Hand-over after the visit to the automation catalogue house.

They sell to small machine builders and college labs and want an electric mini slide with a 50 mm stroke. It is sold without a motor: the user adds a servo or stepper with our motor kit. They expect 3,000 a year.

**Work**
- Carry 6 kg, level or upright, centred on the table's hole square. Light grippers go on the front face.
- Push 60 N and reach 0.5 m/s. The kit gives at most 0.135 Nm and 4,000 rpm, and may pull 75 N sideways on the coupling.
- Their rating sheet promises 991 N on the table over its guide, from above, below or the side, and 3.2 Nm of pitch, each alone.
- Return to within 0.02 mm.
- Find home by running gently against an end, at 10 mm/s.
- Run without pause at 0 to 50 °C, to IP40.

**Room**
Slides stand side by side and often ride on another axis. With the table home: 150 mm long with the coupling, 36 mm wide, 50 mm high, and 550 g at most.

**Must fit**
- Motor kit: a 25 mm spigot, 6 mm long, with a 60° clamping groove; a 2 mm index pin 16 mm from the axis, 30° from upright; a two-jaw coupling half, 15.5 mm across, its tips 19.9 mm behind the rear face.
- Loads: four M4 on a 20 mm square on top, first row 18 mm behind the front face, and the same square on the front; 4 mm pins.
- Mounting: M4 screws and 7 mm centring sleeves from below, or our side clamps.
- An M5 air port, and provision for position switches that users add.

We are a turning and milling shop for pneumatic cylinders. We can't harden steel, and one fitter builds each slide at a bench with hand tools.

---

## What the motor and the load leave over

I measure x forward from the housing's rear face, with the table home.

- **Speed:** 0.5 m/s within 4,000 rpm needs at least 7.5 mm of travel per turn.
- **Feed:** with an 8 mm lead, 60 × 8 / (2π × 0.9) = 85 Nmm. I allow 42 Nmm for idle drag, so 127 of the 135 Nmm are used.
- **Upright:** 6 kg and 0.21 kg of moving parts weigh 61 N. The 93 Nmm left after drag lift 93 × 2π × 0.9 / 8 = 66 N.
- **Level:** the load's centre lies 28 mm behind the front face. Its distance from the guide decides the layout.

## Four choices that fix the layout

| Question | Taken | Rejected | Why it loses |
|---|---|---|---|
| Lead | 8 mm | 4 or 12 mm | 4 mm needs 7,500 rpm; 12 mm needs 127 + 42 = 169 Nmm |
| Screw | ball | sliding | at an efficiency of 0.5, 60 N alone takes 153 Nmm |
| Guide | carriage fixed at the housing's front, rail travels in the table | rail on a 96.5 mm housing, carriage under the table | the load then hangs 59 mm ahead at every position: 3.45 Nm. As taken, it hangs 4 mm ahead at home and 54 mm at full stroke: 3.17 Nm |
| Nut to table | rod through the front, then a yoke | bracket up through a slot | the nut travels between x = 19 and 94, and the fixed carriage stands at 60 to 101, in the bracket's way |

The rod also leaves only a round opening to seal.

## A screw inside a cylinder

The housing is 32 mm square with a 23 mm bore. The ball nut screws into a piston, and the piston into a 17.9 mm tube that the screw enters as the slide retracts. The screw ends at x = 94, where the nut's nose ends at full travel.

An acetal glide ring carries the piston. Its 22.8 mm band has 0.2 mm of play. At an estimated 75 °C it grows by 22.8 × 110e-6 × 55 = 0.14 mm, so a closer ring could bind. Two keys on it run in the housing's keyways and stop the rod turning until the yoke clamps it. A ring magnet behind it works the user's switches.

## Holding the screw without end float

One ball bearing would let the screw shift each time the load reverses. I use two 626 bearings in a collar, with a shim of about 0.1 mm between the outer rings only. The locknut draws the inner rings together, which preloads the pair. The shim is graded to each pair.

The coupling's 75 N acts about 22.5 mm behind the first bearing, and the bearings stand 6.1 mm apart: 75 × 28.6 / 6.1 = 350 N on the first, against about 900 N static. At the root of the screw's M6 thread, 5.4 mm across, 75 × 20.5 / 15.5 = 99 MPa.

The collar also forms the motor spigot. A 3 mm hole in its groove lets a key reach the coupling's clamp screw.

## Bolting the guide over a bore

The guide is a size 9 rail, 96 mm long, with a long carriage. The carriage needs 40.9 + 50.6 = 91.5 mm of rail. It sits in a pocket 1.2 mm deep, against one datum wall; 0.12 mm of room at the other lets every carriage in.

Its four M3 screws come from below, through 6 mm holes across base and bore. At 1.4 Nm each pulls 1,400 / (0.2 × 3) = 2.3 kN. Four of them hold 4 × 2.3 × 0.13 = 1.2 kN by friction, against 991 N away from the datum wall. Scatter in friction and hand tightening can use up the difference, so slip is to be tested; if they slip, a fitted shim must fill the 0.12 mm of room, as a harder pull would overload the aluminium under the screw heads.

## Two guides that must not fight

Rail and rod are each guided, and never quite parallel. A spherical washer between rod and yoke takes up the angle, and a 4.5 mm hole round the M4 screw the offset. The fitter runs one stroke before tightening it.

## Ends, dust and air

Rubber rings stop the piston 50.6 mm apart, so tolerances don't shorten the stroke. The rear one also fills bore and keyways. The widest gap beside the collar is 14.74 − 13.9 = 0.84 mm, under the 1 mm wire of IP40. A wiper seals the rod, and the M5 port breathes through a filter. The table is cut away over that port.

## What each piece is made of

At 3,000 a year two extrusion dies and small moulds should pay; most of the rest stays on our lathes and mills.

| Pieces | Material | Process | What it asks of the shape |
|---|---|---|---|
| Housing | aluminium 6063-T6 | extruded, sawn, milled, anodised | slots and keyways run through; bored after the cross holes |
| Table | aluminium 6063-T6 | extruded solid, sawn, milled, anodised | one outline throughout; pocket corners take a cutter |
| Yoke | aluminium 6061-T6 | milled from flat bar, anodised | all holes from two faces |
| Collar, retaining ring, spacer, piston, rod plug | stainless 303 | turned | related diameters in one chucking |
| Piston rod | stainless 304 tube | threaded, ground centreless | one plain outside diameter |
| Coupling hub | aluminium 7075-T6 | turned, milled, slit, anodised | jaws open from the end |
| Glide ring, front cap | acetal | moulded, then partly turned | 0.7° of draft; turning stock on the ring |
| Wiper; four hole plugs | TPU; TPE | moulded | no undercut on the plugs |
| Two stops | NBR | die-cut | flat, 1 mm |
| Breather plug | acetal | turned, milled | vents drilled from the end |

Screw and nut, rail and carriage, bearings, shim, magnet, filter, washer, locknut, the cap's steel sleeves, pins and screws are bought. The slide has no cable or hose of its own.

## Order of work

1. Fit pin, filter and breather; screw the carriage on from below and plug the holes.
2. Build piston, nut, screw, rod, glide ring, magnet and bearings as one drive, and clamp on the hub.
3. Push the drive in from the rear and tighten the collar.
4. Fit cap and wiper, then feed the table's rail into the carriage.
5. Fit dowels, washer and yoke; run one stroke and tighten the rod screw.

The carriage's screws can't all be reached again until drive and cap are out.

## Against the brief

| Target | Verdict |
|---|---|
| Stroke 50 mm | met: 50.6 mm between stops |
| 150 × 36 × 50 mm | met: 131.9 × 32 × 45 mm |
| 550 g | met: 209 g moving + 272 g fixed = 481 g |
| 60 N within 0.135 Nm | to be tested: 127 Nmm, if idle drag stays within 42 Nmm |
| 0.5 m/s | met level with a light load: 3,750 rpm; with 6 kg, braking near full stroke adds to the pitch, which is already too high; missed going up with 6 kg, where the 5 N left over reach at most √(2 × 5 / 6.2 × 0.05) = 0.28 m/s. Will the buyer take that, or allow a kit above 0.135 Nm? |
| 6 kg level | missed at full stroke: the load alone takes 3.17 of 3.2 Nm, and the moving parts use up the rest. A stronger guide, screws and carriage seat are needed before release, worked out for load, moving parts and braking together; they may use up the 5 mm of height and 69 g in hand |
| 6 kg upright | to be tested with the same drag: 61 of 66 N, so slow acceleration only, and its centre within 3,200 / 66 − 29 = 19 mm of the table top while lifting. A brake as strong as the motor, helped by the drag, stops a falling load with up to (135 + 42) × 2π / (8 × 0.9) = 154 N, and the stronger guide must take that pitch too |
| 991 N; 3.2 Nm | to be tested: an estimated 126 MPa in a keyway corner, against a yield of 170, and the carriage's grip sideways; fatigue in that corner must be worked out first |
| 75 N on the coupling | to be tested: the first bearing holds its 350 N at rest, but it turns under that load, and the screw under 99 MPa at a thread's root, so fatigue decides: before release, work out the bearing's life and the stress with the thread's notch |
| 0.02 mm return | to be tested |
| Homing at 10 mm/s | to be tested: the load brings only 6.2 × 0.01² / 2 = 0.3 mJ to the rubber, but how far that gives under the motor's push decides where home lies |
| 0 to 50 °C without pause | to be tested: the glide ring's play when hot and damp |
| IP40 | to be tested: 0.84 mm gap |
| Motor kit, load holes, mounting, port, switches | met in size; the side clamps' 0.5 mm lips to be tested under 991 N sideways |
| 3,000 a year | not shown: machining and fitting time per slide must be added up, and dies and moulds priced |

Three limits on use remain. The screw doesn't lock itself, so an upright load falls without power, perhaps on someone's hand, unless the motor has a brake. Upright use is therefore allowed only with a motor kit that has a spring-applied brake as strong as the motor, which stops and holds the load when power fails: holding takes at most 61 × 8 / (2π) = 78 of its 135 Nmm. Whether the buyer accepts that condition is still to be asked. The stops are for homing: a fall through the stroke brings 6.2 × 9.81 × 0.05 = 3 J, which they aren't made for. And a load whose weight sits at the front face must stay well under 3.2 / 0.082 = 39 N at full stroke, or 4 kg. The model doesn't yet have the stronger guide, screws and carriage seat.

design.py (build123d, millimetres) builds the pieces and their assembly, and ends with product, the parts list, where each made piece names the folder of its shop programs. Its other words: bodies: what moves as one, the first standing still; joins: how the copies of a body hold; joints: a tree, each at 0 in the pose drawn; stops: copies that meet at the end of a range; couples: gears, screws, belts and cables; order: each copy with the way it comes from, and how far; show: about six seconds of the product at work; stands: false if it is held, hung or bolted down; mounted: what a wall, door or bench holds; carries: the load of its use; yearly: how many are made in a year; spec: the ratings, loads, sizes and flows of such a product; tools: tool points with their payload; unit: two parts of one bought reducer or screw; tolerances: datums, sizes and fits that matter, by piece. Part 1 of 2:

FILE: design.py
"""Electric mini slide, size 32: ball screw 8 x 8, ball guide, 50 mm stroke, sold without a motor."""
import math

from build123d import *

# x runs from the housing's rear face toward the yoke. Round pieces are drawn along their own x.

# Ratings
STROKE, LEAD = 50, 8
OVERRUN = 0.6                               # the tolerances between the stops never shorten the stroke
TRAVEL, FEED = STROKE + OVERRUN, LEAD / 360
FEED_N, INPUT_NMM, PAYLOAD_KG, MASS_G = 60, 135, 6, 481
GUIDE_N, PITCHING_NMM, HUB_RADIAL_N = 991, 3200, 75
AMBIENT_C = [0, 50]                         # at 100% duty

# General
EDGE, MOUTH = 0.3, 0.2                      # lead-in of shafts and bores, and of small holes
POINT = 140                                 # angle of the drills
DRAFT, BLEND = 0.7, 0.5                     # on mouldings: degrees, and inside radius
PITCH = {1.6: 0.35, 2: 0.4, 2.5: 0.45, 3: 0.5, 4: 0.7, 5: 0.8}      # ISO metric coarse
CLEAR = {2: 2.2, 2.5: 2.9, 3: 3.4, 4: 4.5}                          # clearance holes

# Housing: origin on the screw axis, in the rear face
BODY, BODY_L, BODY_R = 32, 96.5, 0.7
AXIS_Z = BODY / 2
BORE_D, RAW_BORE = 23, 22.5                 # H8, bored from the extrusion's size
KEYWAY_W, KEYWAY_Y, KEYWAY_R = 8, 14.3, 0.5                         # their mouths beside the collar keep out a 1 mm wire (IP40)
SLOT_DEPTH, SLOT_LIP, SLOT_UNDERCUT = 1.5, 0.5, 0.4
SLOTS = [(5.6, 10.3), (-12.5, -10)]
MOUNT_M, MOUNT_TAP = 4, 6.5                 # ISO M4 mounting threads in the base, blind between bore and slots
MOUNT_X, MOUNT_PITCH, MOUNT_SPAN = 20, 60, 22                       # two rows, the front one under the guide's centre
SLEEVE_POSITION = 0.04                      # zone of the centring seat in each row
RECESS_D, RECESS_DEPTH = 28, 1.8
COLLAR_M, COLLAR_P, COLLAR_THREAD_END = 26, 1, 8.5
COLLAR_TAP = COLLAR_THREAD_END + 3 * COLLAR_P                       # the tap's lead lies beyond the collar's thread
COLLAR_CORE = COLLAR_TAP + 1.5 * COLLAR_P
PIN_D, PIN_L, PIN_OUT, PIN_RADIUS, PIN_ANGLE = 2, 8, 3, 16, 30      # clocks the motor kit
PIN_AT = (-PIN_RADIUS * math.sin(math.radians(PIN_ANGLE)), PIN_RADIUS * math.cos(math.radians(PIN_ANGLE)))
PORT_M, PORT_AT = 5, (24, -9.5)             # ISO M5 air port
PORT_TAP, PORT_FLOOR, PORT_D, PORT_DEPTH = 4.3, 5.6, 3, 13
ACCESS_D, ACCESS_RIM_D, ACCESS_RIM_H = 6, 7.4, 0.9                  # way in for the carriage screws
SEAT_DEPTH, SEAT_PLAY, SEAT_R, SEAT_WALL = 1.2, 0.12, 2.2, 2.5      # carriage pocket: its +y wall is the datum, and the play lies at the other

# Ball guide, size 9 with a long carriage
RAIL_W, RAIL_H, RAIL_L, RAIL_PITCH, RAIL_END, RAIL_SCREWS = 9, 5.5, 96, 20, 11, 5
RAIL_X, RAIL_BORE_D, RAIL_BORE_H, RAIL_HOLE_D = 6.5, 6, 3.3, 3.5
RAIL_SCREW_L = 6                            # the tips end just under the table's top
RACE_Z, RACE_R = 1.5, 0.8
WIRE_GROOVE_W, WIRE_GROOVE_DEPTH = 0.5, 0.9                         # in each raceway, for the wire that keeps the carriage's balls
GUIDE_H, GUIDE_M, GUIDE_SCREW_L = 10, 3, 5  # five turns in the hardened carriage, 0.5 off the floor of its threads
BLOCK_W, BLOCK_H, BLOCK_L, BLOCK_STEEL_L, BLOCK_TAP = 20, 7.8, 40.9, 30.8, 3
BLOCK_HOLES, GREASE_Z = (16, 15), 2.2
GUIDE_BEHIND_YOKE = 31.8

# Yoke: origin on the screw axis, in its inner face
YOKE_T, YOKE_FACE, YOKE_BOTTOM = 8, 112, -15
YOKE_X = YOKE_FACE - YOKE_T
GRID, GRID_M = 20, 4                        # hole square of table and yoke
GRID_BORE_D, GRID_BORE_H = 8, 4.4
SLEEVE_D, SLEEVE_H = 7, 1.6                 # H7, for 7 mm centring sleeves
LOCATOR_D, LOCATOR_H = 4, 4                 # H8, for ISO 2338 pins
ROD_RECESS_D, ROD_RECESS_H = 21.4, 1.5
ROD_SCREW_M, ROD_SCREW_L, ROD_HEAD_H = 4, 10, 4.2
YOKE_SCREW_M, YOKE_SCREW_L, YOKE_HEAD_D, YOKE_HEAD_H = 2.5, 10, 5, 3
YOKE_SCREW_Z, YOKE_TAP = 8.5, 5.8           # height over the table's underside, and thread depth
DOWEL_D, DOWEL_SLIP_D, DOWEL_L = 2, 2.03, 6                         # m6, a location fit in H7 in the table, shut in by the yoke
DOWEL_Y, DOWEL_Z, DOWEL_HOLE = 6.4, 9, 3.6
GREASE_D = 2

# Table: origin in the middle of its rear lower edge
TABLE_X, TABLE_Z, TABLE_W, TABLE_H = 2, 33, 30.4, 12
TABLE_L = YOKE_X - TABLE_X
SHOULDER_Z, SHOULDER_R = 6, 16              # the sides curve in above this height
PAD_L, PAD_H = 38, 0.3
DECK_H = TABLE_H - PAD_H
POCKET_W, POCKET_H, POCKET_R, REAR_WALL = 25.2, 6, 3.2, 4
GROOVE_X, GROOVE_PLAY, GROOVE_R = 2.6, 0.05, 1.6                    # rail seat
TAIL_Y, CUT_L, CUT_R, CUT_ANGLE = -5.3, 26.8, 4, 20
FIRST_ROW, LAST_ROW_GAP = 18, 30
SIDE_WALL = (TABLE_W - POCKET_W) / 2
SIDE_HOLE_D, SIDE_HOLE_Z, SIDE_HOLE_FRONT, SIDE_HOLE_PITCH = 3, 3.2, 4, 50
SIDE_HOLE_H, SIDE_HOLE_POINT = 0.2, 118     # they are blind cones
LUG_M, LUG_X, LUG_PITCH = 1.6, 11, 18       # for the switch lug, on the far side

# Places that follow from these
BLOCK_X, BLOCK_Z = YOKE_FACE - GUIDE_BEHIND_YOKE, BODY - SEAT_DEPTH
RAIL_Z = BLOCK_Z + GUIDE_H - RAIL_H
GROOVE_H = BLOCK_Z + GUIDE_H - TABLE_Z
SEAT_X = BLOCK_X - BLOCK_L / 2 - SEAT_R
BLOCK_SCREWS = [(BLOCK_X + i * BLOCK_HOLES[0] / 2, j * BLOCK_HOLES[1] / 2) for i in (-1, 1) for j in (-1, 1)]
MOUNT_SEATS = [(MOUNT_X + k * MOUNT_PITCH, 0) for k in (0, 1)]
MOUNT_HOLES = [(x, s * MOUNT_SPAN / 2) for x, _ in MOUNT_SEATS for s in (-1, 1)]
RAIL_HOLES = [RAIL_END + k * RAIL_PITCH for k in range(RAIL_SCREWS)]
TABLE_RAIL_HOLES = [(RAIL_X - TABLE_X + x, 0) for x in RAIL_HOLES]
ROW_X = YOKE_FACE - FIRST_ROW - TABLE_X
PAD_HOLES = [(x, s * GRID / 2) for x in (ROW_X, ROW_X - GRID) for s in (-1, 1)]
DECK_HOLES = [(ROW_X - GRID - LAST_ROW_GAP, s * GRID / 2) for s in (-1, 1)]
TABLE_LOCATORS = [(ROW_X - GRID / 2, s * GRID / 2) for s in (-1, 1)]
SIDE_HOLES = [(TABLE_L - SIDE_HOLE_FRONT - k * SIDE_HOLE_PITCH, SIDE_HOLE_Z) for k in (0, 1)]
LUG_HOLES = [(LUG_X + k * LUG_PITCH, SIDE_HOLE_Z) for k in (0, 1)]
YOKE_SCREWS = [(s * GRID / 2, YOKE_SCREW_Z) for s in (-1, 1)]
DOWELS = [(s * DOWEL_Y, DOWEL_Z) for s in (-1, 1)]
TABLE_OVER_AXIS = TABLE_Z - AXIS_Z
YOKE_GRID = [(i * GRID / 2, j * GRID / 2) for i, j in ((-1, -1), (1, -1), (1, 1), (-1, 1))]
YOKE_LOCATORS = [(0, s * GRID / 2) for s in (-1, 1)]
GREASE_AT = (0, BLOCK_Z + GREASE_Z - AXIS_Z)

# Fixed bearing, a preloaded pair of 626
BEARING_BORE, BEARING_D, BEARING_W, BEARING_X = 6, 19, 6, 2.5
INNER_RING_D, SHIELD_BORE, SHIELD_D = 10.2, 10.3, 16
SHIM_T, SHIM_D = 0.1, 18.9                  # between the outer rings only; graded to the pair's end float plus 0.03
INNER_X = BEARING_X + SHIM_T / 2            # the locknut draws the inner rings together: back to back, about 75 N of preload
INNER_END, BEARING_END = INNER_X + 2 * BEARING_W, BEARING_X + 2 * BEARING_W + SHIM_T
RING_M, RING_P, RING_L, RING_BORE = 20, 0.5, 2.5, 11                # retaining ring
RING_NECK_D, RING_HEAD_D, RING_HEAD_L = 12.8, 14, 0.6               # the rear stop snaps over this head
RING_HOLE_D, RING_HOLE_PCD = 1.6, 16        # for a pin spanner
SPACER_D, SPACER_BORE, SPACER_L = 9.8, 6.03, 2
LOCKNUT_P, LOCKNUT_AF, LOCKNUT_H = 0.5, 10, 3
LOCKNUT_X = INNER_X - LOCKNUT_H

# Collar: origin in the housing's rear face
SPIGOT_D, SPIGOT_L, COLLAR_BORE = 25, 6, 17
VEE_FROM, VEE_TO, VEE_DEPTH, VEE_ANGLE = -4.8, -1.5, 1.2, 60
VEE_RUN = VEE_DEPTH * math.tan(math.radians(VEE_ANGLE / 2))
FLANGE_D, FLANGE_X = 27.8, 0.6
BEARING_SEAT_D = BEARING_D + 0.01           # H7
RELIEF_D, RELIEF_L, PILOT_D = 24.6, 2, 22.96
COLLAR_END, COLLAR_LEAD_IN = BEARING_END + RING_L, (COLLAR_M - RELIEF_D) / 2
RING_THREAD_X, RING_CORE_X = BEARING_END - 0.5, BEARING_END - 1.3
SPANNER_D, SPANNER_PCD, SPANNER_DEPTH = 1.9, 20, 2.5
SPANNER_HOLES = [(i * SPANNER_PCD / 2, j * SPANNER_PCD / 2) for i, j in ((1, 0), (0, 1), (-1, 0), (0, -1))]
KEY_HOLE_D, KEY_HOLE_X = 3, (VEE_FROM + VEE_TO) / 2                 # in the floor of the groove: a straight driver reaches the hub's screw

# Coupling hub: origin at the tips of its jaws
HUB_OUT, HUB_D, HUB_BORE, HUB_MOUTH = 19.9, 15.5, 5, 0.7
HUB_L, HUB_SINK = HUB_OUT + LOCKNUT_X, 1.1      # it butts on the locknut; a countersink clears the thread's end
JAW_L, JAW_D, JAW_TIP_L, JAW_TIP_D, JAW_INNER_D = 5.9, 15, 1.8, 14.6, 10.2
JAW_INNER_ANGLE, JAW_OUTER_ANGLE, JAW_FLANK_R, JAW_CHAMFER, JAW_ROOT_R = 24, 33, 6, 0.4, 0.5
DISC_D, NECK_D, NECK_FROM, NECK_TO, BAND_D, BAND_TO = 15.3, 13.8, 7.9, 10.9, 15.1, 12.6
SLIT_W, SLIT_PAST_AXIS, RAMP = 0.5, 3.5, 0.2
CLAMP_M, CLAMP_L, CLAMP_Z, CLAMP_SEAT, CLAMP_HEAD_D = 2, 6, 4.9, 1.5, 4.1
CLAMP_X = HUB_OUT + KEY_HOLE_X

# Ball screw and nut
SCREW_D, SCREW_END, SCREW_TAIL, SCREW_STARTS = 8, 94, -13.5, 2    # its front end runs free in the rod
TRACK_R, TRACK_PCD = 0.85, 8.3
JOURNAL_X = -1.2
STAR_D, STAR_DEPTH = 2.8, 2                 # ISO 10664 size 10, its lobes
NUT_D, NUT_L, NUT_M, NUT_P, NUT_NOSE_L, NUT_BORE = 16, 17, 12, 1, 7, 8.3

# Piston, rod and stops
FRONT_STOP_D, STOP_T, STOP_SEAT_L = 22, 1, 1.1
STOP_GRIP = 0.1                             # a side: the rear stop fills bore and keyways, and shuts the screw's chamber
PISTON_X = COLLAR_END + STOP_T
PISTON_D, PISTON_L, PISTON_SEAT_D, PISTON_FLANGE_L, PISTON_AF = 22.4, 19.5, 18.9, 3, 19.2
PISTON_BORE, NUT_SUNK, NOSE_L = 16.1, 1.3, 6.5
LAND_D = 17                                 # the rod's end bears on this land, and shuts the front stop in on it
NOSE_X, PISTON_FACE = PISTON_L + STOP_SEAT_L, PISTON_X + PISTON_L
ROD_TUBE_D, ROD_D, ROD_BORE = 18, 17.9, 15                          # ground under the bush's size
ROD_M, ROD_P, ROD_TAP, ROD_CORE = 16, 0.5, 7.5, 8.5
ROD_RELIEF_D, ROD_RELIEF_L = 15.2, 1.1
ROD_LEAD_IN, PLUG_CHAMFER = (ROD_M - ROD_RELIEF_D) / 2, 0.5
PLUG_HEAD_L, PLUG_L, PLUG_HOLE_D, PLUG_HOLE_PCD, PLUG_HOLE_H = 1.2, 7, 1.6, 12.4, 2.5
# A spherical washer between the plug's cone and the yoke takes up the angle between rod and guide, and the screw's hole the offset
SWIVEL_D, SWIVEL_BORE, SWIVEL_H, SWIVEL_R = 9, 4.3, 2, 7
SWIVEL_OUT, CONE_ANGLE = 0.6, 120           # how far it stands out of the plug, and its seat as in DIN 6319
SWIVEL_X, SWIVEL_CENTRE = YOKE_X + ROD_RECESS_H - SWIVEL_H, math.sqrt(SWIVEL_R**2 - (SWIVEL_BORE / 2) ** 2)
CONE_DEPTH = SWIVEL_R / math.sin(math.radians(CONE_ANGLE / 2)) - SWIVEL_CENTRE + SWIVEL_H - SWIVEL_OUT
ROD_X, ROD_END = PISTON_X + NOSE_X, SWIVEL_X + SWIVEL_H - SWIVEL_OUT
ROD_L = ROD_END - PLUG_HEAD_L - ROD_X
MAGNET_D, MAGNET_BORE, MAGNET_L, MAGNET_SUNK = 22, 19, 4, 0.5       # bonded 0.1 off the glide ring, which grows when hot
GLIDE_D, GLIDE_BORE, GLIDE_L = 22.8, PISTON_SEAT_D, 11.9            # band and bore are turned: a push fit on the piston, and room in the housing to grow when hot
GLIDE_BAND_L, GLIDE_NECK_D, GLIDE_RAMP = 9, 22.4, 0.7               # the band is longer than the access holes, and has a ramp at each end
GLIDE_KEY_X, GLIDE_STOCK = 9.3, 0.6         # the keys' turned rear face, and turning stock on the diameters
GLIDE_KEY_W, GLIDE_KEY_Y, GLIDE_AIR_W, GLIDE_AIR_Y = 7.7, 13.9, 4, 11.3
GLIDE_BAND = [(0, GLIDE_NECK_D), (GLIDE_RAMP, GLIDE_D), (GLIDE_BAND_L - GLIDE_RAMP, GLIDE_D), (GLIDE_BAND_L, GLIDE_NECK_D), (GLIDE_KEY_X, GLIDE_NECK_D)]
FLUTE_R, FLUTE_DEPTH = 2.5, 0.5
FLUTE_ANGLE = math.degrees(math.acos(2 * PORT_AT[1] / BORE_D))
GLIDE_TAB_L, GLIDE_TAB_W, GLIDE_TAB_Y = 2.6, 8.8, 9.7

# Front cap: origin at its inner end, where the piston stops
CAP_X = PISTON_FACE + STOP_T + TRAVEL
CAP_FLANGE_T, CAP_SUNK, CAP_NOSE_L, CAP_NOSE_D, CAP_PLAY = 2, 1.5, 1, 24, 0.2
CAP_SPIGOT_L = BODY_L - CAP_SUNK - CAP_X
CAP_L = CAP_SPIGOT_L + CAP_FLANGE_T + CAP_NOSE_L
CAP_SPIGOT_D, CAP_BORE = 22.8, 18.1                                 # the cap centres itself on the rod
CAP_M, CAP_SCREW_L, CAP_SQUARE, CAP_TAP = 2, 5, 22.4, 4.2
CAP_CORNER_R, CAP_LAP = 2.4, 0.5            # a square flange, whose tabs lap over the keyways' ends
LIMITER_D, CAP_HOLE_D = 3, 2.94             # steel sleeves, pressed into the flange, take the screws' force
CAP_SCREWS = [(i * CAP_SQUARE / 2, j * CAP_SQUARE / 2) for i, j in ((1, 1), (-1, 1), (-1, -1), (1, -1))]
WIPER_SEAT_D, WIPER_SEAT_L, BARB_D = 21, 1.8, 20.3
WIPER_D, WIPER_HEEL_D, WIPER_BODY_L, WIPER_L = 21.2, 19.2, 1.6, 2.5      # as moulded: the body grips its seat and stands clear of the rod
WIPER_LIP_D, WIPER_NOSE_D, WIPER_NECK_D = 17.6, 18.5, 19.9          # as moulded: the rod bends the thin lip by 0.15
WIPER_LIP_X, WIPER_LAND = 1, 0.25

# Plugs: origin in the outer face
FILTER_D, FILTER_T = 4, 1                   # a sintered disc on the port's floor
BREATHER_THREAD, BREATHER_NOSE_D, BREATHER_TOP = 3.4, 4, 1.3        # its nose clamps the filter
BREATHER_L = PORT_FLOOR - FILTER_T
BREATHER_CONE_END = BREATHER_THREAD + (PORT_M - BREATHER_NOSE_D) / 2
BREATHER_SLOT_W, BREATHER_SLOT_H, BREATHER_SAW_D, VENT_D, VENT_PITCH = 0.5, 0.6, 6, 0.4, 0.9
VENTS = [(i * VENT_PITCH, j * VENT_PITCH) for j in (-1, 0, 1) for i in (-1, 0, 1)]      # the middle row lies in the slot
HOLE_PLUG_L, HOLE_PLUG_RIM_D, HOLE_PLUG_BORE = 3.8, 7.1, 4.2
HOLE_PLUG_D, HOLE_PLUG_ROOT_D, HOLE_PLUG_TAPER = 6.1, 6.6, 1.6      # as moulded: the shank swells toward the rim, where its hole squeezes it


def across(x):
    """The plane square to the screw at x, looking forward; its own x and y are y and z."""
    return Plane.YZ.offset(x)


def half_section(points):
    """Half a round piece's section, from (x, diameter) corners, for revolving about x."""
    with BuildSketch(mode=Mode.PRIVATE) as section:
        Polygon(*[(x, d / 2) for x, d in points], align=None)
    return section.sketch.faces()[0]


def drill(plane, spots, d, depth, mouth=0.0, point=0):
    """Holes into the face that the plane lies in, with a chamfered mouth and a drill's point of that angle."""
    r = d / 2
    tip = r / math.tan(math.radians(point / 2)) if point else 0
    rim = [(r, -mouth), (r + mouth, 0)] if mouth else [(r, 0)]
    with BuildPart(mode=Mode.PRIVATE) as tool:
        with BuildSketch(Plane.XZ) as section:
            Polygon((0, 0), (0, -depth - tip), (r, -depth), *rim, align=None)
        revolve(section.sketch, Axis.Z)
    return [plane.location * Pos(*spot) * tool.part for spot in spots]


def facing(origin, normal, x_dir):
    """A face to drill from: origin, outward normal and the direction of its own x."""
    return Plane(origin=origin, z_dir=normal, x_dir=x_dir)


def rear_face(x):
    """Looking at the rear of a piece: its own x and y are -y and z."""
    return facing((x, 0, 0), (-1, 0, 0), (0, -1, 0))


def tap_hole(m, depth):
    """Core diameter and drilled depth for a blind thread."""
    return m - PITCH[m], depth + 1.5 * PITCH[m]


def shoulder_y(z):
    """Half the width of table and yoke at a height over the table's underside."""
    return TABLE_W / 2 - SHOULDER_R + math.sqrt(SHOULDER_R**2 - (z - SHOULDER_Z) ** 2)


def shouldered(bottom, top, rise=0.0):
    """The outline that table and yoke share: upright sides that curve in toward the top."""
    with BuildSketch(mode=Mode.PRIVATE) as outline:
        with BuildLine():
            Polyline((0, rise + bottom), (TABLE_W / 2, rise + bottom), (TABLE_W / 2, rise + SHOULDER_Z))
            RadiusArc((TABLE_W / 2, rise + SHOULDER_Z), (shoulder_y(top), rise + top), -SHOULDER_R)
            Line((shoulder_y(top), rise + top), (0, rise + top))
            mirror(about=Plane.YZ)
        make_face()
    return outline.sketch


def housing_section():
    """The extruded profile: a square with two undercut slots a side, round a bore with two keyways."""
    side, floor = BODY / 2, BODY / 2 - SLOT_DEPTH
    with BuildSketch(mode=Mode.PRIVATE) as profile:
        RectangleRounded(BODY, BODY, BODY_R)
        for low, high in SLOTS:
            for s in (-1, 1):
                corners = [(side, low), (side, high), (side - SLOT_LIP, high), (floor + EDGE, high + SLOT_UNDERCUT), (floor, high + SLOT_UNDERCUT - EDGE),
                           (floor, low - SLOT_UNDERCUT + EDGE), (floor + EDGE, low - SLOT_UNDERCUT), (side - SLOT_LIP, low)]
                Polygon(*[(s * y, z) for y, z in corners[::s]], align=None, mode=Mode.SUBTRACT)
        Circle(RAW_BORE / 2, mode=Mode.SUBTRACT)
        Rectangle(2 * KEYWAY_Y, KEYWAY_W, mode=Mode.SUBTRACT)
        fillet(profile.faces()[0].inner_wires()[0].vertices(), KEYWAY_R)
    return profile.sketch


def on_circle(sketch, d, off_axis=0):
    """The sketch's corners that lie on a circle about its origin."""
    return [v for v in sketch.vertices() if abs(math.hypot(v.X, v.Y) - d / 2) < 0.01 and abs(v.Y) > off_axis]


def circles_at(part, places):
    """A round piece's circular edges at these (x, diameter)."""
    return [e for e in part.edges().filter_by(GeomType.CIRCLE) for x, d in places if abs(e.arc_center.X - x) + abs(e.radius - d / 2) < 0.01]


def cap_outline(play):
    """The front cap's flange with the tabs that shut the keyways; with play, the recess that takes it."""
    side, lap = CAP_SQUARE + 2 * CAP_CORNER_R + play, CAP_LAP + play / 2
    with BuildSketch(mode=Mode.PRIVATE) as outline:
        RectangleRounded(side, side, CAP_CORNER_R + play / 2)
        RectangleRounded(2 * (KEYWAY_Y + lap), KEYWAY_W + 2 * lap, KEYWAY_R + lap)
    return outline.sketch


def make_housing():
    top, base = Plane.XY.offset(BODY / 2), facing((0, 0, -BODY / 2), (0, 0, -1), (1, 0, 0))
    with BuildPart() as housing:
        with BuildSketch(Plane.YZ):
            add(housing_section())
        extrude(amount=BODY_L)
        add(drill(rear_face(0), [(0, 0)], BORE_D, BODY_L), mode=Mode.SUBTRACT)
        # Rear end: recess, thread and lead-in for the collar, and the index pin's hole
        core = COLLAR_M - COLLAR_P
        revolve(half_section([(0, 0), (0, RECESS_D), (RECESS_DEPTH, RECESS_D), (RECESS_DEPTH, COLLAR_M), (COLLAR_TAP, COLLAR_M), (COLLAR_TAP, core), (COLLAR_CORE, core),
                              (COLLAR_CORE, BORE_D + 2 * EDGE), (COLLAR_CORE + EDGE, BORE_D), (COLLAR_CORE + EDGE, 0)]), Axis.X, mode=Mode.SUBTRACT)
        add(drill(rear_face(0), [(-PIN_AT[0], PIN_AT[1])], PIN_D, PIN_L - PIN_OUT, MOUTH, POINT), mode=Mode.SUBTRACT)
        # Front end: recess and threads for the cap
        with BuildSketch(across(BODY_L)):
            add(cap_outline(CAP_PLAY))
        extrude(amount=-CAP_SUNK, mode=Mode.SUBTRACT)
        floor = across(BODY_L - CAP_SUNK)
        add(drill(floor, [(0, 0)], BORE_D, 1, EDGE), mode=Mode.SUBTRACT)
        add(drill(floor, CAP_SCREWS, CAP_M, CAP_TAP), mode=Mode.SUBTRACT)
        add(drill(floor, CAP_SCREWS, *tap_hole(CAP_M, CAP_TAP), point=POINT), mode=Mode.SUBTRACT)
        # Top: carriage pocket and air port
        with BuildSketch(top):
            with Locations((SEAT_X, -SEAT_PLAY / 2)):
                RectangleRounded(BODY_L, BLOCK_W + SEAT_PLAY, SEAT_R, align=(Align.MIN, Align.CENTER))
        extrude(amount=-SEAT_DEPTH, mode=Mode.SUBTRACT)
        add(drill(top, BLOCK_SCREWS, CLEAR[GUIDE_M], BODY / 4), mode=Mode.SUBTRACT)
        for d, depth in ((PORT_M, PORT_TAP), (PORT_M - PITCH[PORT_M], PORT_FLOOR), (PORT_D, PORT_DEPTH)):
            add(drill(top, [PORT_AT], d, depth), mode=Mode.SUBTRACT)
        # Base: the carriage screws pass through it to seats above the bore
        add(drill(base, BLOCK_SCREWS, ACCESS_D, BLOCK_Z - SEAT_WALL), mode=Mode.SUBTRACT)
        add(drill(base, BLOCK_SCREWS, ACCESS_RIM_D, ACCESS_RIM_H), mode=Mode.SUBTRACT)
        # Mounting face: four threads, and two H7 seats for 7 mm centring sleeves in line with the travel
        add(drill(base, MOUNT_HOLES, MOUNT_M, MOUNT_TAP, MOUTH / 2), mode=Mode.SUBTRACT)
        add(drill(base, MOUNT_HOLES, *tap_hole(MOUNT_M, MOUNT_TAP), point=POINT), mode=Mode.SUBTRACT)
        add(drill(base, MOUNT_SEATS, SLEEVE_D, SLEEVE_H, MOUTH), mode=Mode.SUBTRACT)
    return housing.part


def cut_out_corners(past):
    """The table's cut-out: along the tail, to the rounded corner, and out through the side wall."""
    run = TABLE_W / 2 + past + TAIL_Y
    return [(-past, TAIL_Y), (CUT_L, TAIL_Y), (CUT_L + run * math.tan(math.radians(CUT_ANGLE)), TAIL_Y - run)]


def make_table():
    pad, deck, front = Plane.XY.offset(TABLE_H), Plane.XY.offset(DECK_H), across(TABLE_L)
    near, far = Plane.XZ.offset(TABLE_W / 2), facing((0, TABLE_W / 2, 0), (0, 1, 0), (1, 0, 0))
    with BuildPart() as table:
        with BuildSketch(Plane.YZ):
            add(shouldered(0, TABLE_H))
        extrude(amount=TABLE_L)
        # The deck lies a little under the pad, behind a sloping step
        with BuildSketch(Plane.XZ):
            Polygon((0, DECK_H), (TABLE_L - PAD_L - PAD_H, DECK_H), (TABLE_L - PAD_L, TABLE_H), (0, TABLE_H), align=None)
        extrude(amount=TABLE_W, both=True, mode=Mode.SUBTRACT)
        # Room for the carriage, and the rail's seat
        for start, width, height, radius in ((REAR_WALL, POCKET_W, POCKET_H, POCKET_R), (GROOVE_X, RAIL_W + GROOVE_PLAY, GROOVE_H, GROOVE_R)):
            with BuildSketch():
                with Locations((start, 0)):
                    RectangleRounded(TABLE_L + REAR_WALL, width, radius, align=(Align.MIN, Align.CENTER))
            extrude(amount=height, mode=Mode.SUBTRACT)
        # Cut-out over the air port
        with BuildSketch() as cut:
            corners = cut_out_corners(1)
            Polygon(*corners[::-1], (corners[0][0], corners[2][1]), align=None)
            fillet(cut.vertices().sort_by_distance((*corners[1], 0))[0], CUT_R)
        extrude(amount=TABLE_H, mode=Mode.SUBTRACT)
        add(drill(pad, PAD_HOLES, GRID_M, TABLE_H - POCKET_H, MOUTH / 2), mode=Mode.SUBTRACT)
        add(drill(deck, DECK_HOLES, GRID_M, DECK_H - POCKET_H, MOUTH / 2), mode=Mode.SUBTRACT)
        add(drill(pad, TABLE_LOCATORS, LOCATOR_D, LOCATOR_H, MOUTH, POINT), mode=Mode.SUBTRACT)
        add(drill(pad, TABLE_RAIL_HOLES, GUIDE_M, TABLE_H - GROOVE_H), mode=Mode.SUBTRACT)
        add(drill(front, YOKE_SCREWS, YOKE_SCREW_M, YOKE_TAP), mode=Mode.SUBTRACT)
        add(drill(front, YOKE_SCREWS, *tap_hole(YOKE_SCREW_M, YOKE_TAP), point=POINT), mode=Mode.SUBTRACT)
        add(drill(front, DOWELS, DOWEL_D, DOWEL_HOLE, MOUTH, POINT), mode=Mode.SUBTRACT)
        add(drill(near, SIDE_HOLES, SIDE_HOLE_D, SIDE_HOLE_H, point=SIDE_HOLE_POINT), mode=Mode.SUBTRACT)
        add(drill(far, [(x, -z) for x, z in SIDE_HOLES], SIDE_HOLE_D, SIDE_HOLE_H, point=SIDE_HOLE_POINT), mode=Mode.SUBTRACT)
        add(drill(far, [(x, -z) for x, z in LUG_HOLES], LUG_M, SIDE_WALL), mode=Mode.SUBTRACT)
    return table.part


def over_axis(spots):
    """Places on the table's end, measured from the screw axis."""
    return [(y, z + TABLE_OVER_AXIS) for y, z in spots]


def make_yoke():
    inner, outer = rear_face(0), across(YOKE_T)
    with BuildPart() as yoke:
        with BuildSketch(Plane.YZ):
            add(shouldered(YOKE_BOTTOM - TABLE_OVER_AXIS, DECK_H, TABLE_OVER_AXIS))
        extrude(amount=YOKE_T)
        # The rod's end, with room to centre itself
        add(drill(inner, [(0, 0)], ROD_RECESS_D, ROD_RECESS_H, EDGE), mode=Mode.SUBTRACT)
        add(drill(outer, [(0, 0)], CLEAR[ROD_SCREW_M], YOKE_T), mode=Mode.SUBTRACT)
        add(drill(outer, [(0, 0)], GRID_BORE_D, ROD_HEAD_H, MOUTH), mode=Mode.SUBTRACT)
        # Mounting pattern for the payload
        add(drill(inner, YOKE_GRID, CLEAR[GRID_M], YOKE_T), mode=Mode.SUBTRACT)
        add(drill(inner, YOKE_GRID, GRID_BORE_D, GRID_BORE_H, MOUTH), mode=Mode.SUBTRACT)
        add(drill(outer, YOKE_GRID, SLEEVE_D, SLEEVE_H, MOUTH), mode=Mode.SUBTRACT)
        add(drill(outer, YOKE_LOCATORS, LOCATOR_D, LOCATOR_H, MOUTH, POINT), mode=Mode.SUBTRACT)
        # Joint to the table, and the way to the carriage's grease hole
        add(drill(outer, over_axis(YOKE_SCREWS), CLEAR[YOKE_SCREW_M], YOKE_T), mode=Mode.SUBTRACT)
        add(drill(outer, over_axis(YOKE_SCREWS), YOKE_HEAD_D, YOKE_HEAD_H), mode=Mode.SUBTRACT)
        add(drill(inner, over_axis(DOWELS), DOWEL_SLIP_D, DOWEL_HOLE, MOUTH, POINT), mode=Mode.SUBTRACT)
        add(drill(outer, [GREASE_AT], GREASE_D, YOKE_T), mode=Mode.SUBTRACT)
    return yoke.part


def make_collar():
    thread_x = RECESS_DEPTH + RELIEF_L
    with BuildPart() as collar:
        revolve(half_section([
            (-SPIGOT_L, COLLAR_BORE), (-SPIGOT_L, SPIGOT_D - 2 * EDGE), (EDGE - SPIGOT_L, SPIGOT_D),
            (VEE_FROM, SPIGOT_D), (VEE_FROM + VEE_RUN, SPIGOT_D - 2 * VEE_DEPTH), (VEE_TO - VEE_RUN, SPIGOT_D - 2 * VEE_DEPTH), (VEE_TO, SPIGOT_D),
            (FLANGE_X, SPIGOT_D), (FLANGE_X, FLANGE_D), (RECESS_DEPTH, FLANGE_D), (RECESS_DEPTH, RELIEF_D), (thread_x, RELIEF_D), (thread_x, COLLAR_M),
            (COLLAR_THREAD_END - COLLAR_LEAD_IN, COLLAR_M), (COLLAR_THREAD_END, RELIEF_D), (COLLAR_THREAD_END, PILOT_D), (COLLAR_END - EDGE, PILOT_D), (COLLAR_END, PILOT_D - 2 * EDGE),
            (COLLAR_END, RING_M), (RING_THREAD_X, RING_M), (RING_THREAD_X, RING_M - RING_P), (RING_CORE_X, RING_M - RING_P), (RING_CORE_X - RING_P, BEARING_SEAT_D),
            (BEARING_X, BEARING_SEAT_D), (BEARING_X, COLLAR_BORE)]), Axis.X)
        add(drill(rear_face(-SPIGOT_L), SPANNER_HOLES, SPANNER_D, SPANNER_DEPTH, point=POINT), mode=Mode.SUBTRACT)
        add(drill(facing((KEY_HOLE_X, SPIGOT_D / 2, CLAMP_Z), (0, 1, 0), (1, 0, 0)), [(0, 0)], KEY_HOLE_D, SPIGOT_D / 2), mode=Mode.SUBTRACT)
    return collar.part


def make_retaining_ring():
    head = RING_L + STOP_SEAT_L
    end = head + RING_HEAD_L
    with BuildPart() as ring:
        revolve(half_section([(0, RING_BORE), (0, RING_M - 2 * EDGE), (EDGE, RING_M), (RING_L - EDGE, RING_M), (RING_L, RING_M - 2 * EDGE), (RING_L, RING_NECK_D),
                              (head, RING_NECK_D), (head, RING_HEAD_D), (end - EDGE, RING_HEAD_D), (end, RING_HEAD_D - 2 * EDGE), (end, RING_BORE)]), Axis.X)
        add(drill(across(RING_L), [(s * RING_HOLE_PCD / 2, 0) for s in (-1, 1)], RING_HOLE_D, RING_L), mode=Mode.SUBTRACT)
    return ring.part


def make_spacer():
    with BuildPart() as spacer:
        revolve(half_section([(0, SPACER_BORE + 2 * EDGE), (0, SPACER_D), (SPACER_L, SPACER_D), (SPACER_L, SPACER_BORE), (EDGE, SPACER_BORE)]), Axis.X)
    return spacer.part


def polar(d, angle):
    return d / 2 * math.cos(math.radians(angle)), d / 2 * math.sin(math.radians(angle))


JAW_FLANK = polar(JAW_INNER_D - 0.4, JAW_INNER_ANGLE), polar(HUB_D, JAW_OUTER_ANGLE)


def jaw_gap():
    """The room between the jaws on one side, blended at their roots."""
    (y0, z0), (y1, z1) = JAW_FLANK
    with BuildPart(mode=Mode.PRIVATE) as gap:
        with BuildSketch(Plane.YZ):
            with BuildLine():
                Polyline((y1, z1), (y1, HUB_D), (-y1, HUB_D), (-y1, z1))
                RadiusArc((-y1, z1), (-y0, z0), -JAW_FLANK_R)
                Line((-y0, z0), (y0, z0))
                RadiusArc((y0, z0), (y1, z1), -JAW_FLANK_R)
            make_face()
        extrude(amount=JAW_L)
        fillet(gap.edges().group_by(Axis.X)[-1], JAW_ROOT_R)
    return gap.part


def make_hub():
    with BuildPart() as hub:
        revolve(half_section([
            (0, JAW_INNER_D), (0, JAW_TIP_D), (JAW_TIP_L - RAMP, JAW_TIP_D), (JAW_TIP_L, JAW_D), (JAW_L, JAW_D), (JAW_L + RAMP, DISC_D),
            (NECK_FROM, DISC_D), (NECK_FROM, NECK_D), (NECK_TO, NECK_D), (NECK_TO, BAND_D), (BAND_TO, BAND_D), (BAND_TO + RAMP, HUB_D), (HUB_L - EDGE, HUB_D), (HUB_L, HUB_D - 2 * EDGE),
            (HUB_L, HUB_BORE + 2 * HUB_SINK), (HUB_L - HUB_SINK, HUB_BORE), (JAW_L + HUB_MOUTH, HUB_BORE), (JAW_L, HUB_BORE + 2 * HUB_MOUTH), (JAW_L, JAW_INNER_D)]), Axis.X)
        fillet(circles_at(hub, [(JAW_L, JAW_INNER_D)]), JAW_ROOT_R)
        # Two jaws are left standing; their hollow flanks take the spider's lobes
        add(jaw_gap(), mode=Mode.SUBTRACT)
        add(jaw_gap(), rotation=(180, 0, 0), mode=Mode.SUBTRACT)
        chamfer(hub.edges().group_by(Axis.X)[0], JAW_CHAMFER)
        # The slit runs on past the bore, so that the screw can draw it shut on the shaft
        with Locations((0, 0, -SLIT_PAST_AXIS)):
            Box(HUB_L, SLIT_W, HUB_D, align=(Align.MIN, Align.CENTER, Align.MIN), mode=Mode.SUBTRACT)
        side = facing((CLAMP_X, HUB_D / 2, CLAMP_Z), (0, 1, 0), (1, 0, 0))
        for d, depth in ((CLAMP_HEAD_D, HUB_D / 2 - CLAMP_SEAT), (CLEAR[CLAMP_M], HUB_D / 2), (CLAMP_M, HUB_D)):
            add(drill(side, [(0, 0)], d, depth), mode=Mode.SUBTRACT)
    return hub.part


def make_piston():
    flange_x, floor, end = PISTON_L - PISTON_FLANGE_L, NUT_SUNK + NUT_L, NOSE_X + NOSE_L
    with BuildPart() as piston:
        revolve(half_section([
            (0, PISTON_BORE + 2 * EDGE), (0, PISTON_SEAT_D - 2 * EDGE), (EDGE, PISTON_SEAT_D), (flange_x, PISTON_SEAT_D), (flange_x, PISTON_D), (PISTON_L, PISTON_D),
            (PISTON_L, LAND_D), (NOSE_X, LAND_D), (NOSE_X, ROD_RELIEF_D), (NOSE_X + ROD_RELIEF_L, ROD_RELIEF_D), (NOSE_X + ROD_RELIEF_L, ROD_M),
            (end - ROD_LEAD_IN, ROD_M), (end, ROD_RELIEF_D), (end, NUT_M), (floor, NUT_M), (floor, PISTON_BORE), (EDGE, PISTON_BORE)]), Axis.X)
        # Flats for a spanner, which also key the glide ring
        with BuildSketch(across(flange_x)):
            with GridLocations(PISTON_AF + PISTON_FLANGE_L, 0, 2, 1):
                Rectangle(PISTON_FLANGE_L, PISTON_D)
        extrude(amount=PISTON_FLANGE_L, mode=Mode.SUBTRACT)
    return piston.part


def make_rod():
    with BuildPart() as rod:
        revolve(half_section([(0, ROD_M), (0, ROD_D), (ROD_L, ROD_D), (ROD_L, ROD_M), (ROD_L - ROD_TAP, ROD_M), (ROD_L - ROD_TAP, ROD_M - ROD_P), (ROD_L - ROD_CORE, ROD_M - ROD_P),
                              (ROD_L - ROD_CORE, ROD_BORE), (ROD_CORE, ROD_BORE), (ROD_CORE, ROD_M - ROD_P), (ROD_TAP, ROD_M - ROD_P), (ROD_TAP, ROD_M)]), Axis.X)
    return rod.part


def make_rod_plug():
    neck = PLUG_L - PLUG_HEAD_L
    with BuildPart() as plug:
        revolve(half_section([(0, ROD_SCREW_M), (0, ROD_RELIEF_D), (ROD_LEAD_IN, ROD_M), (neck - ROD_RELIEF_L, ROD_M), (neck - ROD_RELIEF_L, ROD_RELIEF_D), (neck, ROD_RELIEF_D),
                              (neck, ROD_D), (PLUG_L - PLUG_CHAMFER, ROD_D), (PLUG_L, ROD_D - 2 * PLUG_CHAMFER), (PLUG_L, ROD_SCREW_M)]), Axis.X)
        # Seat of the spherical washer, and holes for a pin spanner
        revolve(half_section([(PLUG_L - CONE_DEPTH, 0), (PLUG_L, 2 * CONE_DEPTH * math.tan(math.radians(CONE_ANGLE / 2))), (PLUG_L, 0)]), Axis.X, mode=Mode.SUBTRACT)
        add(drill(across(PLUG_L), [(s * PLUG_HOLE_PCD / 2, 0) for s in (-1, 1)], PLUG_HOLE_D, PLUG_HOLE_H, point=POINT), mode=Mode.SUBTRACT)
    return plug.part


def flutes():
    """Retracted, the glide ring lies under the air port: a flute keeps it open, whichever way up the ring is fitted."""
    with BuildSketch(mode=Mode.PRIVATE) as pair:
        with PolarLocations(GLIDE_NECK_D / 2 - FLUTE_DEPTH + FLUTE_R, 2, FLUTE_ANGLE):
            Circle(FLUTE_R)
    return pair.sketch

def make_glide_ring(turned=True):
    cored = GLIDE_BORE - GLIDE_STOCK
    lean = 2 * GLIDE_L * math.tan(math.radians(DRAFT))
    with BuildPart() as ring:
        with BuildSketch(across(GLIDE_BAND_L)):
            Circle((GLIDE_D + GLIDE_STOCK) / 2)
            add(flutes(), mode=Mode.SUBTRACT)
        extrude(amount=-GLIDE_BAND_L, taper=DRAFT)
        # Two keys hold the rod against turning until the yoke clamps it; air passes along their channels
        with BuildSketch(across(GLIDE_BAND_L)) as section:
            Circle(GLIDE_NECK_D / 2)
            Rectangle(2 * GLIDE_KEY_Y, GLIDE_KEY_W)
            fillet(on_circle(section, GLIDE_NECK_D, off_axis=1), BLEND)
            with GridLocations(2 * GLIDE_KEY_Y, 0, 2, 1):
                RectangleRounded(2 * (GLIDE_KEY_Y - GLIDE_AIR_Y), GLIDE_AIR_W, 2 * BLEND, mode=Mode.SUBTRACT)
            add(flutes(), mode=Mode.SUBTRACT)
        extrude(amount=GLIDE_L + GLIDE_TAB_L - GLIDE_BAND_L, taper=DRAFT)
        revolve(half_section([(0, 0), (0, cored), (GLIDE_L, cored + lean), (GLIDE_L, 0)]), Axis.X, mode=Mode.SUBTRACT)
        # The keys run on over the piston's flats
        with BuildSketch(across(GLIDE_L)):
            Circle(BODY / 2)
            with GridLocations(GLIDE_KEY_Y + GLIDE_TAB_Y, 0, 2, 1):
                Rectangle(GLIDE_KEY_Y - GLIDE_TAB_Y, GLIDE_TAB_W, mode=Mode.SUBTRACT)
        extrude(amount=GLIDE_TAB_L, mode=Mode.SUBTRACT)
        # Band and bore are turned true, without draft
        if turned:
            revolve(half_section([*GLIDE_BAND, (GLIDE_KEY_X, BODY), (0, BODY)]), Axis.X, mode=Mode.SUBTRACT)
            revolve(half_section([(0, 0), (0, GLIDE_BORE), (GLIDE_L, GLIDE_BORE), (GLIDE_L, 0)]), Axis.X, mode=Mode.SUBTRACT)
    return ring.part


def make_front_cap(seat_d=WIPER_SEAT_D):
    lean = 2 * CAP_SPIGOT_L * math.tan(math.radians(DRAFT))
    seat = CAP_L - WIPER_L
    with BuildPart() as cap:
        with BuildSketch(across(CAP_SPIGOT_L)):
            add(cap_outline(0))
            with Locations(*CAP_SCREWS):
                Circle(CAP_HOLE_D / 2, mode=Mode.SUBTRACT)
        extrude(amount=CAP_FLANGE_T)
        revolve(half_section([(0, 0), (0, CAP_SPIGOT_D - lean - 2 * EDGE), (EDGE, CAP_SPIGOT_D - lean), (CAP_SPIGOT_L, CAP_SPIGOT_D), (CAP_SPIGOT_L, CAP_NOSE_D),
                              (CAP_L, CAP_NOSE_D), (CAP_L, 0)]), Axis.X)
        fillet(circles_at(cap, [(CAP_SPIGOT_L, CAP_SPIGOT_D), (CAP_SPIGOT_L + CAP_FLANGE_T, CAP_NOSE_D)]), BLEND)
        # The rod's bush, and the wiper's seat behind a barb
        revolve(half_section([(0, 0), (0, CAP_BORE + lean + 2 * EDGE), (EDGE, CAP_BORE + lean), (seat, CAP_BORE), (seat, seat_d), (seat + WIPER_SEAT_L, seat_d),
                              (seat + WIPER_SEAT_L, BARB_D), (CAP_L - EDGE, BARB_D), (CAP_L, WIPER_SEAT_D), (CAP_L, 0)]), Axis.X, mode=Mode.SUBTRACT)
    return cap.part


def make_wiper():
    with BuildPart() as wiper:
        revolve(half_section([(0, WIPER_HEEL_D), (0, WIPER_D), (WIPER_BODY_L, WIPER_D), (WIPER_BODY_L, WIPER_NECK_D), (WIPER_L, WIPER_NOSE_D),
                              (WIPER_L, WIPER_LIP_D), (WIPER_L - WIPER_LAND, WIPER_LIP_D), (WIPER_LIP_X, WIPER_HEEL_D)]), Axis.X)
    return wiper.part


def washer(outside, inside, thickness):
    with BuildPart(mode=Mode.PRIVATE) as ring:
        with BuildSketch(Plane.YZ) as face:
            Circle(outside / 2)
            Circle(inside / 2, mode=Mode.SUBTRACT)
        extrude(face.sketch, thickness)
    return ring.part


def rear_stop_outline():
    """The housing's bore and keyways, a little oversize."""
    with BuildSketch(mode=Mode.PRIVATE) as outline:
        Circle(BORE_D / 2 + STOP_GRIP)
        RectangleRounded(2 * (KEYWAY_Y + STOP_GRIP), KEYWAY_W + 2 * STOP_GRIP, KEYWAY_R + STOP_GRIP)
        fillet(on_circle(outline, BORE_D + 2 * STOP_GRIP, off_axis=1), KEYWAY_R)
    return outline.sketch


def make_rear_stop():
    with BuildPart() as stop:
        with BuildSketch(Plane.YZ):
            add(rear_stop_outline())
            Circle(RING_NECK_D / 2, mode=Mode.SUBTRACT)
        extrude(amount=STOP_T)
    return stop.part


def make_front_stop():
    return washer(FRONT_STOP_D, LAND_D, STOP_T)


def make_breather():
    with BuildPart() as plug:
        revolve(half_section([(0, 0), (0, PORT_M), (BREATHER_THREAD, PORT_M), (BREATHER_CONE_END, BREATHER_NOSE_D), (BREATHER_L, BREATHER_NOSE_D),
                              (BREATHER_L, PORT_D), (BREATHER_TOP, PORT_D), (BREATHER_TOP, 0)]), Axis.X)
        with Locations((BREATHER_SLOT_H - BREATHER_SAW_D / 2, 0, 0)):
            Cylinder(BREATHER_SAW_D / 2, BREATHER_SLOT_W, mode=Mode.SUBTRACT)
        add(drill(rear_face(0), VENTS, VENT_D, BREATHER_TOP), mode=Mode.SUBTRACT)
    return plug.part


def make_hole_plug():
    r, rim, bore = HOLE_PLUG_D / 2, HOLE_PLUG_RIM_D / 2, HOLE_PLUG_BORE / 2
    with BuildPart() as plug:
        with BuildSketch(Plane.XZ):
            Polygon((0, 0), (0, -ACCESS_RIM_H), (bore, -ACCESS_RIM_H), (bore, -HOLE_PLUG_L), (r - EDGE, -HOLE_PLUG_L), (r, EDGE - HOLE_PLUG_L),
                    (r, -ACCESS_RIM_H - HOLE_PLUG_TAPER), (HOLE_PLUG_ROOT_D / 2, -ACCESS_RIM_H), (rim, -ACCESS_RIM_H), (rim, 0), align=None)
        revolve(axis=Axis.Z)
    return plug.part


# Bought parts: the balls of nut and carriage are left out, and the threads are plain


def make_ball_screw():
    start = INNER_END + SPACER_L
    with BuildPart(mode=Mode.PRIVATE) as turn:
        with BuildLine() as path:
            Helix(LEAD, LEAD, TRACK_PCD / 2, direction=(1, 0, 0))
        with BuildSketch(Plane(path.line @ 0, z_dir=path.line % 0)):
            Circle(TRACK_R)
        sweep(is_frenet=True)
    with BuildPart() as screw:
        revolve(half_section([(start, 0), (start, SCREW_D), (SCREW_END - 1, SCREW_D), (SCREW_END, SCREW_D - 2), (SCREW_END, 0)]), Axis.X)
        for k in range(-SCREW_STARTS, round((SCREW_END - start) / LEAD * SCREW_STARTS) + 1):
            add(Pos(start + 1 + k * LEAD / SCREW_STARTS, 0, 0) * turn.part, mode=Mode.SUBTRACT)
        # Hub seat, locknut thread and bearing journal
        revolve(half_section([(SCREW_TAIL, 0), (SCREW_TAIL, HUB_BORE - 2 * EDGE), (SCREW_TAIL + EDGE, HUB_BORE - 0.01), (JOURNAL_X, HUB_BORE - 0.01), (JOURNAL_X, BEARING_BORE - 2 * EDGE),
                              (JOURNAL_X + EDGE, BEARING_BORE), (start, BEARING_BORE), (start, 0)]), Axis.X)
        with BuildSketch(across(SCREW_TAIL)):
            Circle(STAR_D / 2)
            with PolarLocations(0.55 * STAR_D, 6):
                Circle(0.2 * STAR_D, mode=Mode.SUBTRACT)
        extrude(amount=STAR_DEPTH, mode=Mode.SUBTRACT)
    return screw.part


def make_ball_nut():
    end = NUT_L + NUT_NOSE_L
    with BuildPart() as nut:
        revolve(half_section([(0, NUT_BORE), (0, NUT_D - 2 * EDGE), (EDGE, NUT_D), (NUT_L - 0.5, NUT_D), (NUT_L, NUT_D - 1), (NUT_L, NUT_M), (end - 0.6, NUT_M), (end, NUT_M - 1.2), (end, NUT_BORE)]), Axis.X)
        add(drill(rear_face(0), [(0, s * NUT_M / 2) for s in (-1, 1)], 2, 2), mode=Mode.SUBTRACT)
    return nut.part


def rail_section(play):
    with BuildSketch(mode=Mode.PRIVATE) as section:
        with Locations((0, -play)):
            Rectangle(RAIL_W + 2 * play, RAIL_H + play, align=(Align.CENTER, Align.MIN))
        chamfer(section.vertices(), EDGE)
        with Locations((0, RACE_Z)), GridLocations(RAIL_W + 0.4, 0, 2, 1):
            Circle(RACE_R - play, mode=Mode.SUBTRACT)
    return section.sketch


def make_rail():
    with BuildPart() as rail:
        with BuildSketch(Plane.YZ):
            add(rail_section(0))
            with Locations((0, RACE_Z)), GridLocations(RAIL_W, 0, 2, 1):
                Rectangle(2 * WIRE_GROOVE_DEPTH, WIRE_GROOVE_W, mode=Mode.SUBTRACT)
        extrude(amount=RAIL_L)
        for d, depth in ((RAIL_BORE_D, RAIL_BORE_H), (RAIL_HOLE_D, RAIL_H)):
            add(drill(facing((0, 0, 0), (0, 0, -1), (1, 0, 0)), [(x, 0) for x in RAIL_HOLES], d, depth), mode=Mode.SUBTRACT)
    return rail.part


def carriage_section(inset, play):
    with BuildSketch(mode=Mode.PRIVATE) as section:
        with Locations((0, BLOCK_H / 2)):
            Rectangle(BLOCK_W - 2 * inset, BLOCK_H - 2 * inset)
        chamfer(section.vertices(), EDGE)
        with Locations((0, GUIDE_H - RAIL_H)):
            add(rail_section(play), mode=Mode.SUBTRACT)
    return section.sketch


def make_carriage():
    with BuildPart() as block:
        with BuildSketch(Plane.YZ):
            add(carriage_section(0, 0.03))
        extrude(amount=BLOCK_STEEL_L / 2, both=True)
        add(drill(facing((0, 0, 0), (0, 0, -1), (1, 0, 0)), [(x - BLOCK_X, y) for x, y in BLOCK_SCREWS], GUIDE_M, BLOCK_TAP, point=POINT), mode=Mode.SUBTRACT)
    return block.part


def make_return_cap():
    length = (BLOCK_L - BLOCK_STEEL_L) / 2
    with BuildPart() as cap:
        with BuildSketch(Plane.YZ):
            add(carriage_section(0.2, 0.1))
        extrude(amount=length)
        add(drill(across(length), [(0, GREASE_Z)], 1.2, length / 2), mode=Mode.SUBTRACT)
    return cap.part


def make_inner_ring():
    with BuildPart() as ring:
        Cylinder(INNER_RING_D / 2, BEARING_W, align=(Align.CENTER, Align.CENTER, Align.MIN))
        Cylinder(BEARING_BORE / 2, BEARING_W, align=(Align.CENTER, Align.CENTER, Align.MIN), mode=Mode.SUBTRACT)
    return ring.part


def make_outer_ring():
    r, land, bore = BEARING_D / 2, SHIELD_D / 2, SHIELD_BORE / 2
    with BuildPart() as ring:
        with BuildSketch(Plane.XZ):
            Polygon((bore, EDGE), (land, EDGE), (land, 0), (r - EDGE, 0), (r, EDGE), (r, BEARING_W - EDGE), (r - EDGE, BEARING_W), (land, BEARING_W), (land, BEARING_W - EDGE), (bore, BEARING_W - EDGE), align=None)
        revolve(axis=Axis.Z)
    return ring.part


def make_magnet():
    return washer(MAGNET_D, MAGNET_BORE, MAGNET_L)


def make_shim():
    return washer(SHIM_D, SHIELD_D, SHIM_T)


def make_limiter():
    with BuildPart() as sleeve:
        revolve(half_section([(0, CLEAR[CAP_M]), (0, LIMITER_D - 0.1), (EDGE, LIMITER_D), (CAP_FLANGE_T, LIMITER_D), (CAP_FLANGE_T, CLEAR[CAP_M])]), Axis.X)
    return sleeve.part


def make_spherical_washer():
    rim = SWIVEL_CENTRE - math.sqrt(SWIVEL_R**2 - (SWIVEL_D / 2) ** 2)
    with BuildPart() as ring:
        with BuildSketch():
            with BuildLine():
                Polyline((rim, SWIVEL_D / 2), (SWIVEL_H, SWIVEL_D / 2), (SWIVEL_H, SWIVEL_BORE / 2), (0, SWIVEL_BORE / 2))
                RadiusArc((0, SWIVEL_BORE / 2), (rim, SWIVEL_D / 2), SWIVEL_R)
            make_face()
        revolve(axis=Axis.X)
    return ring.part


def make_filter():
    with BuildPart() as disc:
        Cylinder(FILTER_D / 2, FILTER_T, align=(Align.CENTER, Align.CENTER, Align.MIN))
    return disc.part


def make_index_pin():
    with BuildPart() as pin:
        revolve(half_section([(0, 1.2), (0, PIN_D - 0.4), (EDGE, PIN_D), (PIN_L - EDGE, PIN_D), (PIN_L, PIN_D - 0.4), (PIN_L, 1.2)]), Axis.X)
        Box(PIN_L, 0.2, PIN_D, align=(Align.MIN, Align.CENTER, Align.MAX), mode=Mode.SUBTRACT)
    return pin.part


def make_dowel():
    with BuildPart() as dowel:
        Cylinder(DOWEL_D / 2, DOWEL_L, align=(Align.CENTER, Align.CENTER, Align.MIN))
        chamfer(dowel.edges().filter_by(GeomType.CIRCLE), DOWEL_D / 10)
    return dowel.part


def make_locknut():
    r, corner = LOCKNUT_AF / 2, LOCKNUT_AF / math.sqrt(3)
    with BuildPart() as nut:
        with BuildSketch():
            RegularPolygon(corner, 6)
        extrude(amount=LOCKNUT_H)
        with BuildSketch(Plane.XZ):
            Polygon((BEARING_BORE / 2, 0), (r, 0), (r + 1, 0.8), (r + 1, LOCKNUT_H - 0.8), (r, LOCKNUT_H), (BEARING_BORE / 2, LOCKNUT_H), align=None)
        revolve(axis=Axis.Z, mode=Mode.INTERSECT)
    return nut.part


def make_screw(m, length, head, key=None):
    """A screw from its head's (radius, height) corners, with a hexagon socket for that key or else a cross recess."""
    height = head[-1][1]
    with BuildPart() as screw:
        with BuildSketch(Plane.XZ):
            Polygon((0, -length), (0.38 * m, -length), (m / 2, 0.12 * m - length), (m / 2, 0), *head, (0, height), align=None)
        revolve(axis=Axis.Z)
        with BuildSketch(Plane.XY.offset(height)):
            if key:
                RegularPolygon(key / 2, 6, major_radius=False)
            else:
                Rectangle(m, m / 4)
                Rectangle(m / 4, m)
        extrude(amount=-0.55 * height, mode=Mode.SUBTRACT)
    return screw.part


def make_cap_screw(m, length):
    """ISO 4762."""
    head, key = {2: (3.8, 1.5), 2.5: (4.5, 2), 3: (5.5, 2.5), 4: (7, 3)}[m]
    return make_screw(m, length, [(head / 2, 0), (head / 2, 0.9 * m), (head / 2 - 0.08 * m, m)], key)


def make_carriage_screw():
    """ISO 7380 M3."""
    return make_screw(GUIDE_M, GUIDE_SCREW_L, [(2.85, 0), (2.85, 0.25), (2.6, 0.66), (2, 1.25), (1.2, 1.65)], 2)


def make_pan_screw():
    """ISO 7045 M2."""
    return make_screw(CAP_M, CAP_SCREW_L, [(2, 0), (2, 0.72), (1.7, 1.25), (1.2, 1.6)])


def on_axis(x, y=0.0, z=0.0):
    return Pos(x, y, AXIS_Z + z)


FORWARD, DOWN, FAR = Rot(0, 90, 0), Rot(180, 0, 0), Rot(-90, 0, 0)      # where a standard part's own z points

if __name__ == "__main__":
    inner_ring, outer_ring, return_cap, hole_plug, dowel = make_inner_ring(), make_outer_ring(), make_return_cap(), make_hole_plug(), make_dowel()
    rail_screw, yoke_screw = make_cap_screw(GUIDE_M, RAIL_SCREW_L), make_cap_screw(YOKE_SCREW_M, YOKE_SCREW_L)
    carriage_screw, pan_screw, limiter = make_carriage_screw(), make_pan_screw(), make_limiter()
    assembly = Compound(children=[
        on_axis(0) * make_housing(),  # Housing-1
        on_axis(-PIN_OUT, *PIN_AT) * make_index_pin(),  # Index pin-1
        Pos(*PORT_AT, BODY - PORT_FLOOR) * make_filter(),  # Filter disc-1
        Pos(*PORT_AT, BODY) * FORWARD * make_breather(),  # Breather plug-1
        *[Pos(x, y, 0) * DOWN * hole_plug for x, y in BLOCK_SCREWS],  # Hole plug
        Pos(BLOCK_X, 0, BLOCK_Z) * make_carriage(),  # Guide carriage-1
        *[Pos(BLOCK_X, 0, BLOCK_Z) * Rot(0, 0, angle) * Pos(BLOCK_STEEL_L / 2, 0, 0) * return_cap for angle in (0, 180)],  # Guide return cap
        *[Pos(x, y, BLOCK_Z - SEAT_WALL) * DOWN * carriage_screw for x, y in BLOCK_SCREWS],  # Carriage screw
        on_axis(0) * make_collar(),  # Collar-1
        *[on_axis(BEARING_X + k * (BEARING_W + SHIM_T)) * FORWARD * outer_ring for k in (0, 1)],  # Bearing outer ring
        *[on_axis(INNER_X + k * BEARING_W) * FORWARD * inner_ring for k in (0, 1)],  # Bearing inner ring
        on_axis(BEARING_X + BEARING_W) * make_shim(),  # Preload shim-1
        on_axis(BEARING_END) * make_retaining_ring(),  # Retaining ring-1
        on_axis(COLLAR_END) * make_rear_stop(),  # Rear stop-1
        on_axis(CAP_X) * make_front_cap(),  # Front cap-1
        on_axis(CAP_X + CAP_L - WIPER_L) * make_wiper(),  # Wiper-1
        *[on_axis(CAP_X + CAP_SPIGOT_L, y, z) * limiter for y, z in CAP_SCREWS],  # Compression limiter
        *[on_axis(CAP_X + CAP_SPIGOT_L + CAP_FLANGE_T, y, z) * FORWARD * pan_screw for y, z in CAP_SCREWS],  # Cap screw
        on_axis(0) * make_ball_screw(),  # Ball screw-1
        on_axis(INNER_END) * make_spacer(),  # Spacer-1
        on_axis(LOCKNUT_X) * FORWARD * make_locknut(),  # Locknut-1
        on_axis(-HUB_OUT) * make_hub(),  # Coupling hub-1
